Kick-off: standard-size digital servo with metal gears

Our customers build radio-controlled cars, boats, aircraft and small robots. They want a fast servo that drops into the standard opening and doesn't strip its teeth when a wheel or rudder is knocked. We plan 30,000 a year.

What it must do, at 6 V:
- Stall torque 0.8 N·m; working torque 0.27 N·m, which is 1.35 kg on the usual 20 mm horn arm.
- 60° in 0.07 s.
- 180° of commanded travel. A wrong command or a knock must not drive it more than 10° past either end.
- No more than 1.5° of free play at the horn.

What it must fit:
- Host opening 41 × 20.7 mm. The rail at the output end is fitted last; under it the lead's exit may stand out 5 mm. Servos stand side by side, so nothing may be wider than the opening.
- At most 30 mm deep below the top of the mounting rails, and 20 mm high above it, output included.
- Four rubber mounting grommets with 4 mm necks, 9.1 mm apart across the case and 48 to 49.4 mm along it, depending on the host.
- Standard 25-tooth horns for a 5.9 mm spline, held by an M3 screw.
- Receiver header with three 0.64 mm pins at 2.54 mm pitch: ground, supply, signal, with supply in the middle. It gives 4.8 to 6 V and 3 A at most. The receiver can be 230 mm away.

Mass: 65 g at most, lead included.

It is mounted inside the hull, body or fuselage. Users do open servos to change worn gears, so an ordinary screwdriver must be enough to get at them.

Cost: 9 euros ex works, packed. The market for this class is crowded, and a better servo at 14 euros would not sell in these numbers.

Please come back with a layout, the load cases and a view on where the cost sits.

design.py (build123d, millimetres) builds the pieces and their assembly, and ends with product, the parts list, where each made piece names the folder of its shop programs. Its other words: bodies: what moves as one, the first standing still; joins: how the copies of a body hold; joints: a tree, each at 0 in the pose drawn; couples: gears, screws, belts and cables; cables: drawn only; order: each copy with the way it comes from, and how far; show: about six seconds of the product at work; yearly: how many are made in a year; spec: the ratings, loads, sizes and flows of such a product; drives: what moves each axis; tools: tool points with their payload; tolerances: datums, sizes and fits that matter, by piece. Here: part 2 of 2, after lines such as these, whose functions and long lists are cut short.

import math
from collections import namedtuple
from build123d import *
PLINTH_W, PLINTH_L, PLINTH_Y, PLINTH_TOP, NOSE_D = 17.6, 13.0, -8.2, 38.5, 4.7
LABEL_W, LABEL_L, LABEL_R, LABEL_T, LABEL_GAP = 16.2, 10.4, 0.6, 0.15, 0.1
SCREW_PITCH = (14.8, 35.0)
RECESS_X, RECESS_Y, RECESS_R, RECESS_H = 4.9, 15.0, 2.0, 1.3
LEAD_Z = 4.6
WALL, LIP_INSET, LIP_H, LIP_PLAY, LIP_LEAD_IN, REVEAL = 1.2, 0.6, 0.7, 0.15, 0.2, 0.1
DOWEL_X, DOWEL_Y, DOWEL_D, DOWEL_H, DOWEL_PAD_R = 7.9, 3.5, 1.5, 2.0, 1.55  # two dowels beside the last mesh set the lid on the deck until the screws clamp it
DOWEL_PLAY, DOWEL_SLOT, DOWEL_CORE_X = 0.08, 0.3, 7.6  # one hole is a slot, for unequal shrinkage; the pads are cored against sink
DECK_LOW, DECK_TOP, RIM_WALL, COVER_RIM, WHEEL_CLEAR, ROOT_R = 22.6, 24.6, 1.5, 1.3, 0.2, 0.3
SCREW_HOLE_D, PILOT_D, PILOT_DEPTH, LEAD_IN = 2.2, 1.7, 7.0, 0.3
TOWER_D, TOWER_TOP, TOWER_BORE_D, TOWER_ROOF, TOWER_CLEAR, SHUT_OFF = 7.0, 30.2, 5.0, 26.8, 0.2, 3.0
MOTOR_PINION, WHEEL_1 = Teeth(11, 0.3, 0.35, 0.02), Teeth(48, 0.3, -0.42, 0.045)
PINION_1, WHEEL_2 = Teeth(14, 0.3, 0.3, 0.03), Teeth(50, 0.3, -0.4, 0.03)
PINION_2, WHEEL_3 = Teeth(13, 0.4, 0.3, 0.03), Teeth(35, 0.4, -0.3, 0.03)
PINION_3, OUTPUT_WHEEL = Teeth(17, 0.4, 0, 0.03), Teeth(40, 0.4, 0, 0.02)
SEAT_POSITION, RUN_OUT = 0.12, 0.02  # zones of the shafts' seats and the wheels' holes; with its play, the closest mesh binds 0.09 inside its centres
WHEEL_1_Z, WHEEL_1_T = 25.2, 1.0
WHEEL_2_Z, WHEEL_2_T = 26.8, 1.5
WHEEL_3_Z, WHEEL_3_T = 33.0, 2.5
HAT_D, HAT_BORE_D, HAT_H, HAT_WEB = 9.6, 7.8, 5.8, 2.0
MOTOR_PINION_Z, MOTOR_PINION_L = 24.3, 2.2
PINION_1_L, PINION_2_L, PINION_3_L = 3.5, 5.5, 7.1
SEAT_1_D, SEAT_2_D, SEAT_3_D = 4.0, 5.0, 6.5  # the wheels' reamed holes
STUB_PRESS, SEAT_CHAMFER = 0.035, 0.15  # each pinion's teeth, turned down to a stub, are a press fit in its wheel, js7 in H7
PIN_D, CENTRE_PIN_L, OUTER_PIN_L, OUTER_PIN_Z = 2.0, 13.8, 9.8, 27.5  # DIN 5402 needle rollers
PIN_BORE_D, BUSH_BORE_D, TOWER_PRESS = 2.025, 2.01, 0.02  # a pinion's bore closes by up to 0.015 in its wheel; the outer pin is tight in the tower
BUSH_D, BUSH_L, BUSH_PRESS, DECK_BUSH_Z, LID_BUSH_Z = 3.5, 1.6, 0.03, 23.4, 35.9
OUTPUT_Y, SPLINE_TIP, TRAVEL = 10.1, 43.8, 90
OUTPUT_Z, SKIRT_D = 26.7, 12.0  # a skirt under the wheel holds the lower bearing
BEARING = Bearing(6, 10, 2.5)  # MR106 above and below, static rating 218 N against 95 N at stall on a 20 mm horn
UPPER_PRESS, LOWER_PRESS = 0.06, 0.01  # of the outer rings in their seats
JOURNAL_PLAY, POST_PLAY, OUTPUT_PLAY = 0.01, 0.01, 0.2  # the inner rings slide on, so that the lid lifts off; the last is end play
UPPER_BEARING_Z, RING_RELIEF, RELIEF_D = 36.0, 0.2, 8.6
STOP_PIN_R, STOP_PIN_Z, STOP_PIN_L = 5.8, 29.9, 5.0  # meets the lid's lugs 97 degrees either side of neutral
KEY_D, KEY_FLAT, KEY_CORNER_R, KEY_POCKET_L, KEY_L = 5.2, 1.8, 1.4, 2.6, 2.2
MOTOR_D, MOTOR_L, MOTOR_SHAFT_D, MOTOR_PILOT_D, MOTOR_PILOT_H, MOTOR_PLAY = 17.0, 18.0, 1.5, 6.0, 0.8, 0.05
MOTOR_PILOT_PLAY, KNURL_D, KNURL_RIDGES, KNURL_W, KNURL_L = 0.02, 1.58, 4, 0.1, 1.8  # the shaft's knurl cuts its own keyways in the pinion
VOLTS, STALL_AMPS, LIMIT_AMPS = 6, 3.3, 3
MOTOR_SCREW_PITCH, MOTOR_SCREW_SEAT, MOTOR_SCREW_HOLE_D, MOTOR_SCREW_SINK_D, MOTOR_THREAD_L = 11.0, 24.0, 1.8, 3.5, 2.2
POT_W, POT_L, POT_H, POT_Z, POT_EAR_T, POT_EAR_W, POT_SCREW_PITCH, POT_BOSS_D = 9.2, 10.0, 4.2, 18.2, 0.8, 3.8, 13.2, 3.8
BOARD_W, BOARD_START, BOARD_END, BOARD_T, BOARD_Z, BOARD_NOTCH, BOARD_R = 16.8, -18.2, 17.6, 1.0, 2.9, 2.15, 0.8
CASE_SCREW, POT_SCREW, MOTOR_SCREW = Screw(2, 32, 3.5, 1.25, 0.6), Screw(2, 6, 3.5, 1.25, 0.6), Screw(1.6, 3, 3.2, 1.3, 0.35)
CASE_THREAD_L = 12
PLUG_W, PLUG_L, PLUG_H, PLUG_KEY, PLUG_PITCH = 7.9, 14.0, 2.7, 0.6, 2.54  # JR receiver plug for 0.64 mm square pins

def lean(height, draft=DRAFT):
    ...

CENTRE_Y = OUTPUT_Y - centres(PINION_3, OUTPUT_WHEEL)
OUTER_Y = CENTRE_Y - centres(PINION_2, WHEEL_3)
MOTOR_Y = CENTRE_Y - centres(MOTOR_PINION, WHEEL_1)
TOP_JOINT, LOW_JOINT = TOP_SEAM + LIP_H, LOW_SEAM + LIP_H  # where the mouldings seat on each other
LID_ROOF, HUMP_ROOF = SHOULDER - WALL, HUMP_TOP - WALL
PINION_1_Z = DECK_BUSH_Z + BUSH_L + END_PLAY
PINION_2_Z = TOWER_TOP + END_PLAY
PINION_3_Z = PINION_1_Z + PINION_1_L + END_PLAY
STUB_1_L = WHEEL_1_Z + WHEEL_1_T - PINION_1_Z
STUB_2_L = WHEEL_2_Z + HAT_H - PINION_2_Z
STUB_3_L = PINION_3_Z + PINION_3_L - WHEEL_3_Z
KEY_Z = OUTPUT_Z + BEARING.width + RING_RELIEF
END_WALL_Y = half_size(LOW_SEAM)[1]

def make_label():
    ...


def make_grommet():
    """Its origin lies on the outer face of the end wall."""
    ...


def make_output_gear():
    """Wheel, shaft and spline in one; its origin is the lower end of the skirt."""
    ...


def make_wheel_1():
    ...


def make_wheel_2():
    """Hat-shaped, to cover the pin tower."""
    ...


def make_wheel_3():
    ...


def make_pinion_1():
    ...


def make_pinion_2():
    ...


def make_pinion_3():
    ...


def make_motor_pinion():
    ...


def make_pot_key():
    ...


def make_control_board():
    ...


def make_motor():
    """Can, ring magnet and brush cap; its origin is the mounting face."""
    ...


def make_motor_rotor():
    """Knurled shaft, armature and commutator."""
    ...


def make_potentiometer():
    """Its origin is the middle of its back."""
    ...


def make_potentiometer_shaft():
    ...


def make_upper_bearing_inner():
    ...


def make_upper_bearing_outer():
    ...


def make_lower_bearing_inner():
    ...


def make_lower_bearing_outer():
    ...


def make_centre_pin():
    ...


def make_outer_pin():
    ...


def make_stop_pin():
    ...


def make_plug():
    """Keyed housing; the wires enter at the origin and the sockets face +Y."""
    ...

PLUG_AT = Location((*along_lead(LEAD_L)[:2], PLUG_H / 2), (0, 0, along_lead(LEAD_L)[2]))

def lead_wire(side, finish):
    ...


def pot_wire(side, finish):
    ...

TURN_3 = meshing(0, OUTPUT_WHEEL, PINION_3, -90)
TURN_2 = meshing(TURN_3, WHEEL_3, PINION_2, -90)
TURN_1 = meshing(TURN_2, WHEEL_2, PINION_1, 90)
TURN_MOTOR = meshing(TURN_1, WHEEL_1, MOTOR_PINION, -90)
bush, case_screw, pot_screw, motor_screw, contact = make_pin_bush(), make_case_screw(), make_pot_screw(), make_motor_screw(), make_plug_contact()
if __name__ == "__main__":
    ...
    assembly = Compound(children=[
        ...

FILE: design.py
        Location((0, PLINTH_Y, PLINTH_TOP - LABEL_T)) * make_label(),  # Label-1
        *[Location((p.position.X, p.position.Y, RECESS_H), (180, 0, 0)) * case_screw for p in GridLocations(*SCREW_PITCH, 2, 2)],  # Case screw
        Location((0, CENTRE_Y, DECK_BUSH_Z)) * bush,  # Pin bush-1
        Location((0, CENTRE_Y, LID_BUSH_Z)) * bush,  # Pin bush-2
        Location((0, OUTER_Y, LID_BUSH_Z)) * bush,  # Pin bush-3
        Location((0, CENTRE_Y, DECK_BUSH_Z)) * make_centre_pin(),  # Centre pin-1
        Location((0, OUTER_Y, OUTER_PIN_Z)) * make_outer_pin(),  # Outer pin-1
        Location((0, MOTOR_Y, DECK_LOW)) * make_motor(),  # Motor-1
        Location((0, MOTOR_Y, DECK_LOW), (0, 0, TURN_MOTOR)) * make_motor_rotor(),  # Motor rotor-1
        *[Location((side * MOTOR_SCREW_PITCH / 2, MOTOR_Y, MOTOR_SCREW_SEAT)) * motor_screw for side in (-1, 1)],  # Motor screw, thread lock
        Location((0, MOTOR_Y, MOTOR_PINION_Z), (0, 0, TURN_MOTOR)) * make_motor_pinion(),  # Motor pinion-1
        Location((0, CENTRE_Y, WHEEL_1_Z), (0, 0, TURN_1)) * make_wheel_1(),  # Gear wheel 1-1
        Location((0, CENTRE_Y, PINION_1_Z), (0, 0, TURN_1)) * make_pinion_1(),  # Pinion 1-1
        Location((0, OUTER_Y, WHEEL_2_Z), (0, 0, TURN_2)) * make_wheel_2(),  # Gear wheel 2-1
        Location((0, OUTER_Y, PINION_2_Z), (0, 0, TURN_2)) * make_pinion_2(),  # Pinion 2-1
        Location((0, CENTRE_Y, WHEEL_3_Z + WHEEL_3_T), (180, 0, -TURN_3)) * make_wheel_3(),  # Gear wheel 3-1
        Location((0, CENTRE_Y, PINION_3_Z + PINION_3_L), (180, 0, -TURN_3)) * make_pinion_3(),  # Pinion 3-1
        Location((0, OUTPUT_Y, OUTPUT_Z)) * make_output_gear(),  # Output gear-1
        Location((0, OUTPUT_Y + STOP_PIN_R, STOP_PIN_Z)) * make_stop_pin(),  # Stop pin-1
        Location((0, OUTPUT_Y, KEY_Z + KEY_POCKET_L - KEY_L)) * make_pot_key(),  # Potentiometer key-1
        Location((0, OUTPUT_Y, UPPER_BEARING_Z)) * make_upper_bearing_inner(),  # Upper bearing inner ring-1
        Location((0, OUTPUT_Y, UPPER_BEARING_Z)) * make_upper_bearing_outer(),  # Upper bearing outer ring-1
        Location((0, OUTPUT_Y, OUTPUT_Z)) * make_lower_bearing_inner(),  # Lower bearing inner ring-1
        Location((0, OUTPUT_Y, OUTPUT_Z)) * make_lower_bearing_outer(),  # Lower bearing outer ring-1
        Location((0, OUTPUT_Y, POT_Z)) * make_potentiometer(),  # Potentiometer-1
        Location((0, OUTPUT_Y, POT_Z)) * make_potentiometer_shaft(),  # Potentiometer shaft-1
        *[Location((side * POT_SCREW_PITCH / 2, OUTPUT_Y, POT_Z), (180, 0, 0)) * pot_screw for side in (-1, 1)],  # Potentiometer screw
        Location((0, 0, BOARD_Z)) * make_control_board(),  # Control board-1
        Location((0, END_WALL_Y, LEAD_Z)) * make_grommet(),  # Grommet-1
        PLUG_AT * make_plug(),  # Plug-1
        *[PLUG_AT * Location((side * PLUG_PITCH, PLUG_L - WALL, 0)) * contact for side in (-1, 0, 1)],  # Plug contact
    ])

CASE = {"material": "PA6-GF30", "finish": "#25282c plastic"}
BRASS = {"material": "brass C360", "finish": "brass"}
STEEL = {"material": "alloy steel 42CrMo4", "finish": "steel"}  # cut as sold, quenched and tempered to 30 HRC: flanks bear 760 MPa for good, and see 590 at rated torque
MOTOR = f"iron-core brushed DC motor 17 x 18, {VOLTS} V, 14800 rpm, stall 11.6 mN m at {STALL_AMPS} A, knurled shaft"
BALL_BEARING = {"bought": "ball bearing MR106, 6 x 10 x 2.5", "material": "bearing steel 100Cr6", "finish": "steel"}
POT = "rotary potentiometer 5 kOhm, 220 degrees, position sensor"
PLUG = "JR servo plug, 3 crimp sockets at 2.54 mm, 6 V DC 3 A"
UP, DOWN = [0, 0, 1], [0, 0, -1]


def hinge(name, y, z):
    return {"name": name, "type": "hinge", "on": "case", "moves": name, "at": [0, y, z], "axis": UP}


def self_tapping(size, threaded):
    return [{"male": True, "d": size.d, "pitch": -size.pitch, "from": [0, 0, threaded - size.length], "to": [0, 0, -size.length]}]


def seats(*rounds):
    return [{"at": [x, y, z], "d": d, "position": SEAT_POSITION} for x, y, z, d in rounds]


product = {
    "name": "Standard digital metal gear servo",
    "yearly": 30000,
    "pieces": {
        "Top case": {"folder": "top_case", **CASE},
        "Middle case": {"folder": "middle_case", **CASE},
        "Bottom cover": {"folder": "bottom_cover", **CASE},
        "Label": {"folder": "label", "material": "PET", "finish": "#ea4a40 plastic"},
        "Grommet": {"folder": "grommet", "material": "rubber EPDM", "finish": "black rubber"},
        "Output gear": {"folder": "output_gear", "material": "aluminium 7075-T6", "finish": "aluminium"},
        "Gear wheel 1": {"folder": "wheel_1", **BRASS},
        "Gear wheel 2": {"folder": "wheel_2", **STEEL},
        "Gear wheel 3": {"folder": "wheel_3", **STEEL},
        "Pinion 1": {"folder": "pinion_1", **STEEL},
        "Pinion 2": {"folder": "pinion_2", **STEEL},
        "Pinion 3": {"folder": "pinion_3", **STEEL},
        "Motor pinion": {"folder": "motor_pinion", **BRASS},
        "Pin bush": {"folder": "pin_bush", **BRASS},
        "Potentiometer key": {"folder": "pot_key", "material": "PA6", "finish": "white plastic"},
        "Control board": {"folder": "control_board", "material": "FR4", "finish": "green"},
        "Motor": {"bought": MOTOR, "material": "steel", "finish": "zinc steel", "grams": 12.5,
                  "threads": [{"male": False, "d": MOTOR_SCREW.d, "pitch": MOTOR_SCREW.pitch, "from": [x, 0, 0], "to": [x, 0, -MOTOR_THREAD_L]}
                              for x in (-MOTOR_SCREW_PITCH / 2, MOTOR_SCREW_PITCH / 2)]},
        "Motor rotor": {"bought": MOTOR, "material": "steel", "finish": "copper", "grams": 6.2},
        "Potentiometer": {"bought": POT, "material": "PBT-GF30", "finish": "black plastic", "grams": 0.9},
        "Potentiometer shaft": {"bought": POT, "material": "brass", "finish": "brass", "grams": 0.7},
        "Upper bearing inner ring": {**BALL_BEARING, "grams": 0.2},
        "Upper bearing outer ring": {**BALL_BEARING, "grams": 0.4},
        "Lower bearing inner ring": {**BALL_BEARING, "grams": 0.2},
        "Lower bearing outer ring": {**BALL_BEARING, "grams": 0.4},
        "Centre pin": {"bought": "hardened ground pin, needle roller DIN 5402 2 x 13.8", "material": "bearing steel 100Cr6", "finish": "steel"},
        "Outer pin": {"bought": "hardened ground pin, needle roller DIN 5402 2 x 9.8", "material": "bearing steel 100Cr6", "finish": "steel"},
        "Stop pin": {"bought": "slotted spring pin ISO 8752 2 x 5", "material": "spring steel", "finish": "blackened steel"},
        "Case screw": {"bought": "thread-forming pan head screw 2 x 32, cross recess", "material": "steel", "finish": "blackened steel",
                       "threads": self_tapping(CASE_SCREW, CASE_THREAD_L)},
        "Potentiometer screw": {"bought": "thread-forming pan head screw 2 x 6, cross recess", "material": "steel", "finish": "zinc steel",
                                "threads": self_tapping(POT_SCREW, POT_SCREW.length)},
        "Motor screw, thread lock": {"bought": "ISO7045 M1.6x3"},
        "Plug": {"bought": PLUG, "material": "PA6", "finish": "black plastic", "grams": 0.25},
        "Plug contact": {"bought": PLUG, "material": "phosphor bronze", "finish": "gold", "grams": 0.06},
    },
    "bodies": {
        "case": ["Middle case-1"],
        # Each bearing's inner ring is a slip fit: it goes with its shaft or post, but isn't fast to it
        "output": ["Output gear-1", "Stop pin-1", "Potentiometer key-1", "Potentiometer shaft-1", "Upper bearing inner ring-1", "Lower bearing outer ring-1"],
        "gear 3": ["Gear wheel 3-1", "Pinion 3-1"],
        "gear 2": ["Gear wheel 2-1", "Pinion 2-1"],
        "gear 1": ["Gear wheel 1-1", "Pinion 1-1"],
        "rotor": ["Motor rotor-1", "Motor pinion-1"],
    },
    "joins": [
        ["Motor pinion-1", "Motor rotor-1", "press"],
        *[[f"Pinion {n}-1", f"Gear wheel {n}-1", "press"] for n in (1, 2, 3)],
        ["Stop pin-1", "Output gear-1", "press"],
        ["Potentiometer key-1", "Output gear-1", "press"],
        ["Potentiometer shaft-1", "Potentiometer key-1", "press"],  # a push fit on crush ribs, driven by the flat; it pulls off by hand
        ["Upper bearing outer ring-1", "Top case-1", "press"],
        ["Lower bearing outer ring-1", "Output gear-1", "press"],
        ["Outer pin-1", "Middle case-1", "press"],
        ["Pin bush-1", "Middle case-1", "press"],
        ["Pin bush-2", "Top case-1", "press"],
        ["Pin bush-3", "Top case-1", "press"],
        ["Control board-1", "Motor-1", "solder"],
        ["Label-1", "Top case-1", "glue"],  # self-adhesive
    ],
    "joints": [
        {**hinge("output", OUTPUT_Y, UPPER_BEARING_Z), "range": [-TRAVEL, TRAVEL]},  # as commanded; the stop pin meets the lid a little beyond
        hinge("gear 3", CENTRE_Y, WHEEL_3_Z),
        hinge("gear 2", OUTER_Y, WHEEL_3_Z),
        hinge("gear 1", CENTRE_Y, WHEEL_1_Z),
        hinge("rotor", MOTOR_Y, DECK_LOW),
    ],
    "couples": [
        {"follows": "gear 3", "drive": "output", "ratio": -OUTPUT_WHEEL.count / PINION_3.count, "between": ["Pinion 3-1", "Output gear-1"]},
        {"follows": "gear 2", "drive": "gear 3", "ratio": -WHEEL_3.count / PINION_2.count, "between": ["Pinion 2-1", "Gear wheel 3-1"]},
        {"follows": "gear 1", "drive": "gear 2", "ratio": -WHEEL_2.count / PINION_1.count, "between": ["Pinion 1-1", "Gear wheel 2-1"]},
        {"follows": "rotor", "drive": "gear 1", "ratio": -WHEEL_1.count / MOTOR_PINION.count, "between": ["Motor pinion-1", "Gear wheel 1-1"]},
    ],
    # Behind the bridge the motor stalls at 2.95 A with 10.4 mN m: x 98.7 x 0.78 (four meshes at 0.94) = 0.8 N m; a third of that is the working load.
    # With the gears' drag, 14200 rpm / 98.7 = 60 degrees in 0.07 s.
    "drives": [{"joint": "output", "by": ["Motor-1", "Motor rotor-1"], "rated": 0.27, "peak": 0.8, "speed": 857, "brake": False}],
    # The payload is the rated torque on the user's 20 mm horn; the servo comes bare, so the point is the spline's tip
    "tools": [{"on": "Output gear-1", "at": [0, OUTPUT_Y, SPLINE_TIP], "payload_kg": 1.35}],
    # Rails: 4.8 to 6 V from the receiver, 1.1 A at rated torque, 3 A at most, by the red and brown wires (22 AWG) to J1; 3.3 V, 15 mA, from regulator U2.
    # Motor: H-bridge Q1 to Q4, its tags soldered into the board at M1. Command: pulses on the orange wire to controller U1.
    # U1 reads the bridge's current on shunt R11 and chops it at the plug's 3 A, in reversals too. It sums the current's square as the winding's heat:
    # after 2 s of stall (15 K in the armature), or a longer overload, it keeps to 0.8 A (1.2 W) until the load eases; holding the rated load takes 0.6 A.
    # Potentiometer: 3.3 V, wiper and ground by three wires to RV1, read by U1, which keeps commands inside the stops and brakes if the wiper opens.
    # No holding brake or stop button: cutting the supply stops it.
    "cables": [lead_wire(-1, "#5a3524 plastic"), lead_wire(0, "#d8262c plastic"), lead_wire(1, "#f58a1f plastic"),
               pot_wire(-1, "#d8262c plastic"), pot_wire(0, "white plastic"), pot_wire(1, "black plastic")],
    "order": [
        {"put": ["Middle case-1"]},
        {"put": ["Pin bush-1"], "from": UP, "travel": 10},
        {"group": "motor", "steps": [{"put": ["Motor-1", "Motor rotor-1"]}, {"put": ["Motor pinion-1"], "from": UP, "travel": 6}]},
        {"put": ["@motor"], "from": DOWN, "travel": 28},
        {"put": ["Motor screw, thread lock-1", "Motor screw, thread lock-2"], "from": UP, "travel": 12},
        {"put": ["Potentiometer-1", "Potentiometer shaft-1"], "from": DOWN, "travel": 34},
        {"put": ["Potentiometer screw-1", "Potentiometer screw-2"], "from": DOWN, "travel": 22},
        # The board lies beside the case while the lead, with its grommet, and the potentiometer's three wires are soldered to it.
        # The wires fold into their loop as it goes in with the grommet; only the motor's two tags are soldered in place, from below.
        {"put": ["Grommet-1"], "from": DOWN, "travel": 8},
        {"put": ["Control board-1"], "from": DOWN, "travel": 8},
        {"put": ["Centre pin-1", "Outer pin-1"], "from": UP, "travel": 12},
        *[step for n in (1, 2) for step in (
            {"group": f"gear {n}", "steps": [{"put": [f"Gear wheel {n}-1"]}, {"put": [f"Pinion {n}-1"], "from": UP, "travel": 5}]},
            {"put": [f"@gear {n}"], "from": UP, "travel": 15})],
        {"group": "output", "steps": [
            {"put": ["Output gear-1"]},
            {"put": ["Stop pin-1"], "from": UP, "travel": 16},
            {"put": ["Potentiometer key-1"], "from": DOWN, "travel": 8},
            {"put": ["Lower bearing inner ring-1", "Lower bearing outer ring-1"], "from": DOWN, "travel": 5}]},
        {"put": ["@output"], "from": UP, "travel": 12},  # with the potentiometer at neutral
        {"group": "gear 3", "steps": [{"put": ["Gear wheel 3-1"]}, {"put": ["Pinion 3-1"], "from": DOWN, "travel": 5}]},
        {"put": ["@gear 3"], "from": UP, "travel": 17},
        {"group": "lid", "steps": [
            {"put": ["Top case-1"]},
            {"put": ["Pin bush-2", "Pin bush-3"], "from": DOWN, "travel": 13},
            {"put": ["Upper bearing inner ring-1", "Upper bearing outer ring-1"], "from": DOWN, "travel": 13}]},
        {"put": ["@lid"], "from": UP, "travel": 20},  # teeth and pins are greased first; the grease isn't drawn
        {"put": ["Bottom cover-1"], "from": DOWN, "travel": 8},
        {"put": [f"Case screw-{n}" for n in (1, 2, 3, 4)], "from": DOWN, "travel": 35},
        {"put": ["Label-1"], "from": UP, "travel": 8},
        # The plug comes crimped on the lead, and is there from the board's step on
        {"put": ["Plug-1", "Plug contact-1", "Plug contact-2", "Plug contact-3"], "from": UP, "travel": 6},
    ],
    # Both moulds are tuned on first shots until every seat lies in its zone, measured from the centre pin's
    "tolerances": {
        "Middle case": {"general": "ISO 2768-mK", "datums": [[0, (CENTRE_Y + OUTPUT_Y) / 2, DECK_TOP], [0, CENTRE_Y, DECK_TOP], [0, OUTPUT_Y, OUTPUT_Z + WALL]],
                        "features": seats((0, CENTRE_Y, DECK_TOP, BUSH_D - BUSH_PRESS), (0, OUTPUT_Y, OUTPUT_Z + WALL, BEARING.bore - POST_PLAY),
                                          (0, OUTER_Y, TOWER_TOP - WALL, PIN_D - TOWER_PRESS), (0, MOTOR_Y, DECK_LOW + LEAD_IN, MOTOR_PILOT_D + MOTOR_PILOT_PLAY),
                                          *((x, DOWEL_Y, TOP_JOINT + LEAD_IN, DOWEL_D) for x in (-DOWEL_X, DOWEL_X)))},
        "Top case": {"general": "ISO 2768-mK", "datums": [[DOWEL_X - WALL, DOWEL_Y, TOP_JOINT], [0, CENTRE_Y, HUMP_ROOF], [0, OUTPUT_Y, HUMP_ROOF]],
                     "features": seats((0, CENTRE_Y, HUMP_ROOF, BUSH_D - BUSH_PRESS), (0, OUTER_Y, HUMP_ROOF, BUSH_D - BUSH_PRESS),
                                       (0, OUTPUT_Y, HUMP_ROOF, BEARING.outer - UPPER_PRESS),
                                       (DOWEL_X, DOWEL_Y, TOP_JOINT + PILOT_DEPTH / 2, DOWEL_D + DOWEL_PLAY - lean(PILOT_DEPTH)))},
        **{f"Gear wheel {n}": {"general": "ISO 2768-fH", "features": [{"at": [0, 0, z], "d": seat_d, "size": "H7", "position": RUN_OUT}]}
           for n, seat_d, z in ((1, SEAT_1_D, WHEEL_1_T / 2), (2, SEAT_2_D, HAT_H - HAT_WEB / 2), (3, SEAT_3_D, WHEEL_3_T / 2))},
        **{f"Pinion {n}": {"general": "ISO 2768-mK", "features": [{"at": [0, 0, stub_l / 2], "d": seat_d + STUB_PRESS, "size": "js7"}]}
           for n, seat_d, stub_l in ((1, SEAT_1_D, STUB_1_L), (2, SEAT_2_D, STUB_2_L), (3, SEAT_3_D, STUB_3_L))},
    },
    "show": [{"move": {"output": 60}, "seconds": 1.0}, {"move": {"output": -60}, "seconds": 1.3}, {"move": {"output": TRAVEL}, "seconds": 1.3},
             {"move": {"output": -TRAVEL}, "seconds": 1.5}, {"move": {"output": 0}, "seconds": 0.9}],
    "spec": {"grams": 55.6, "size": [None, None, SPLINE_TIP], "volts": VOLTS, "mates": [["Output gear-1", "M3"]],
             "loads": [{"joint": "output", "newton_metres": 0.8}]},
}
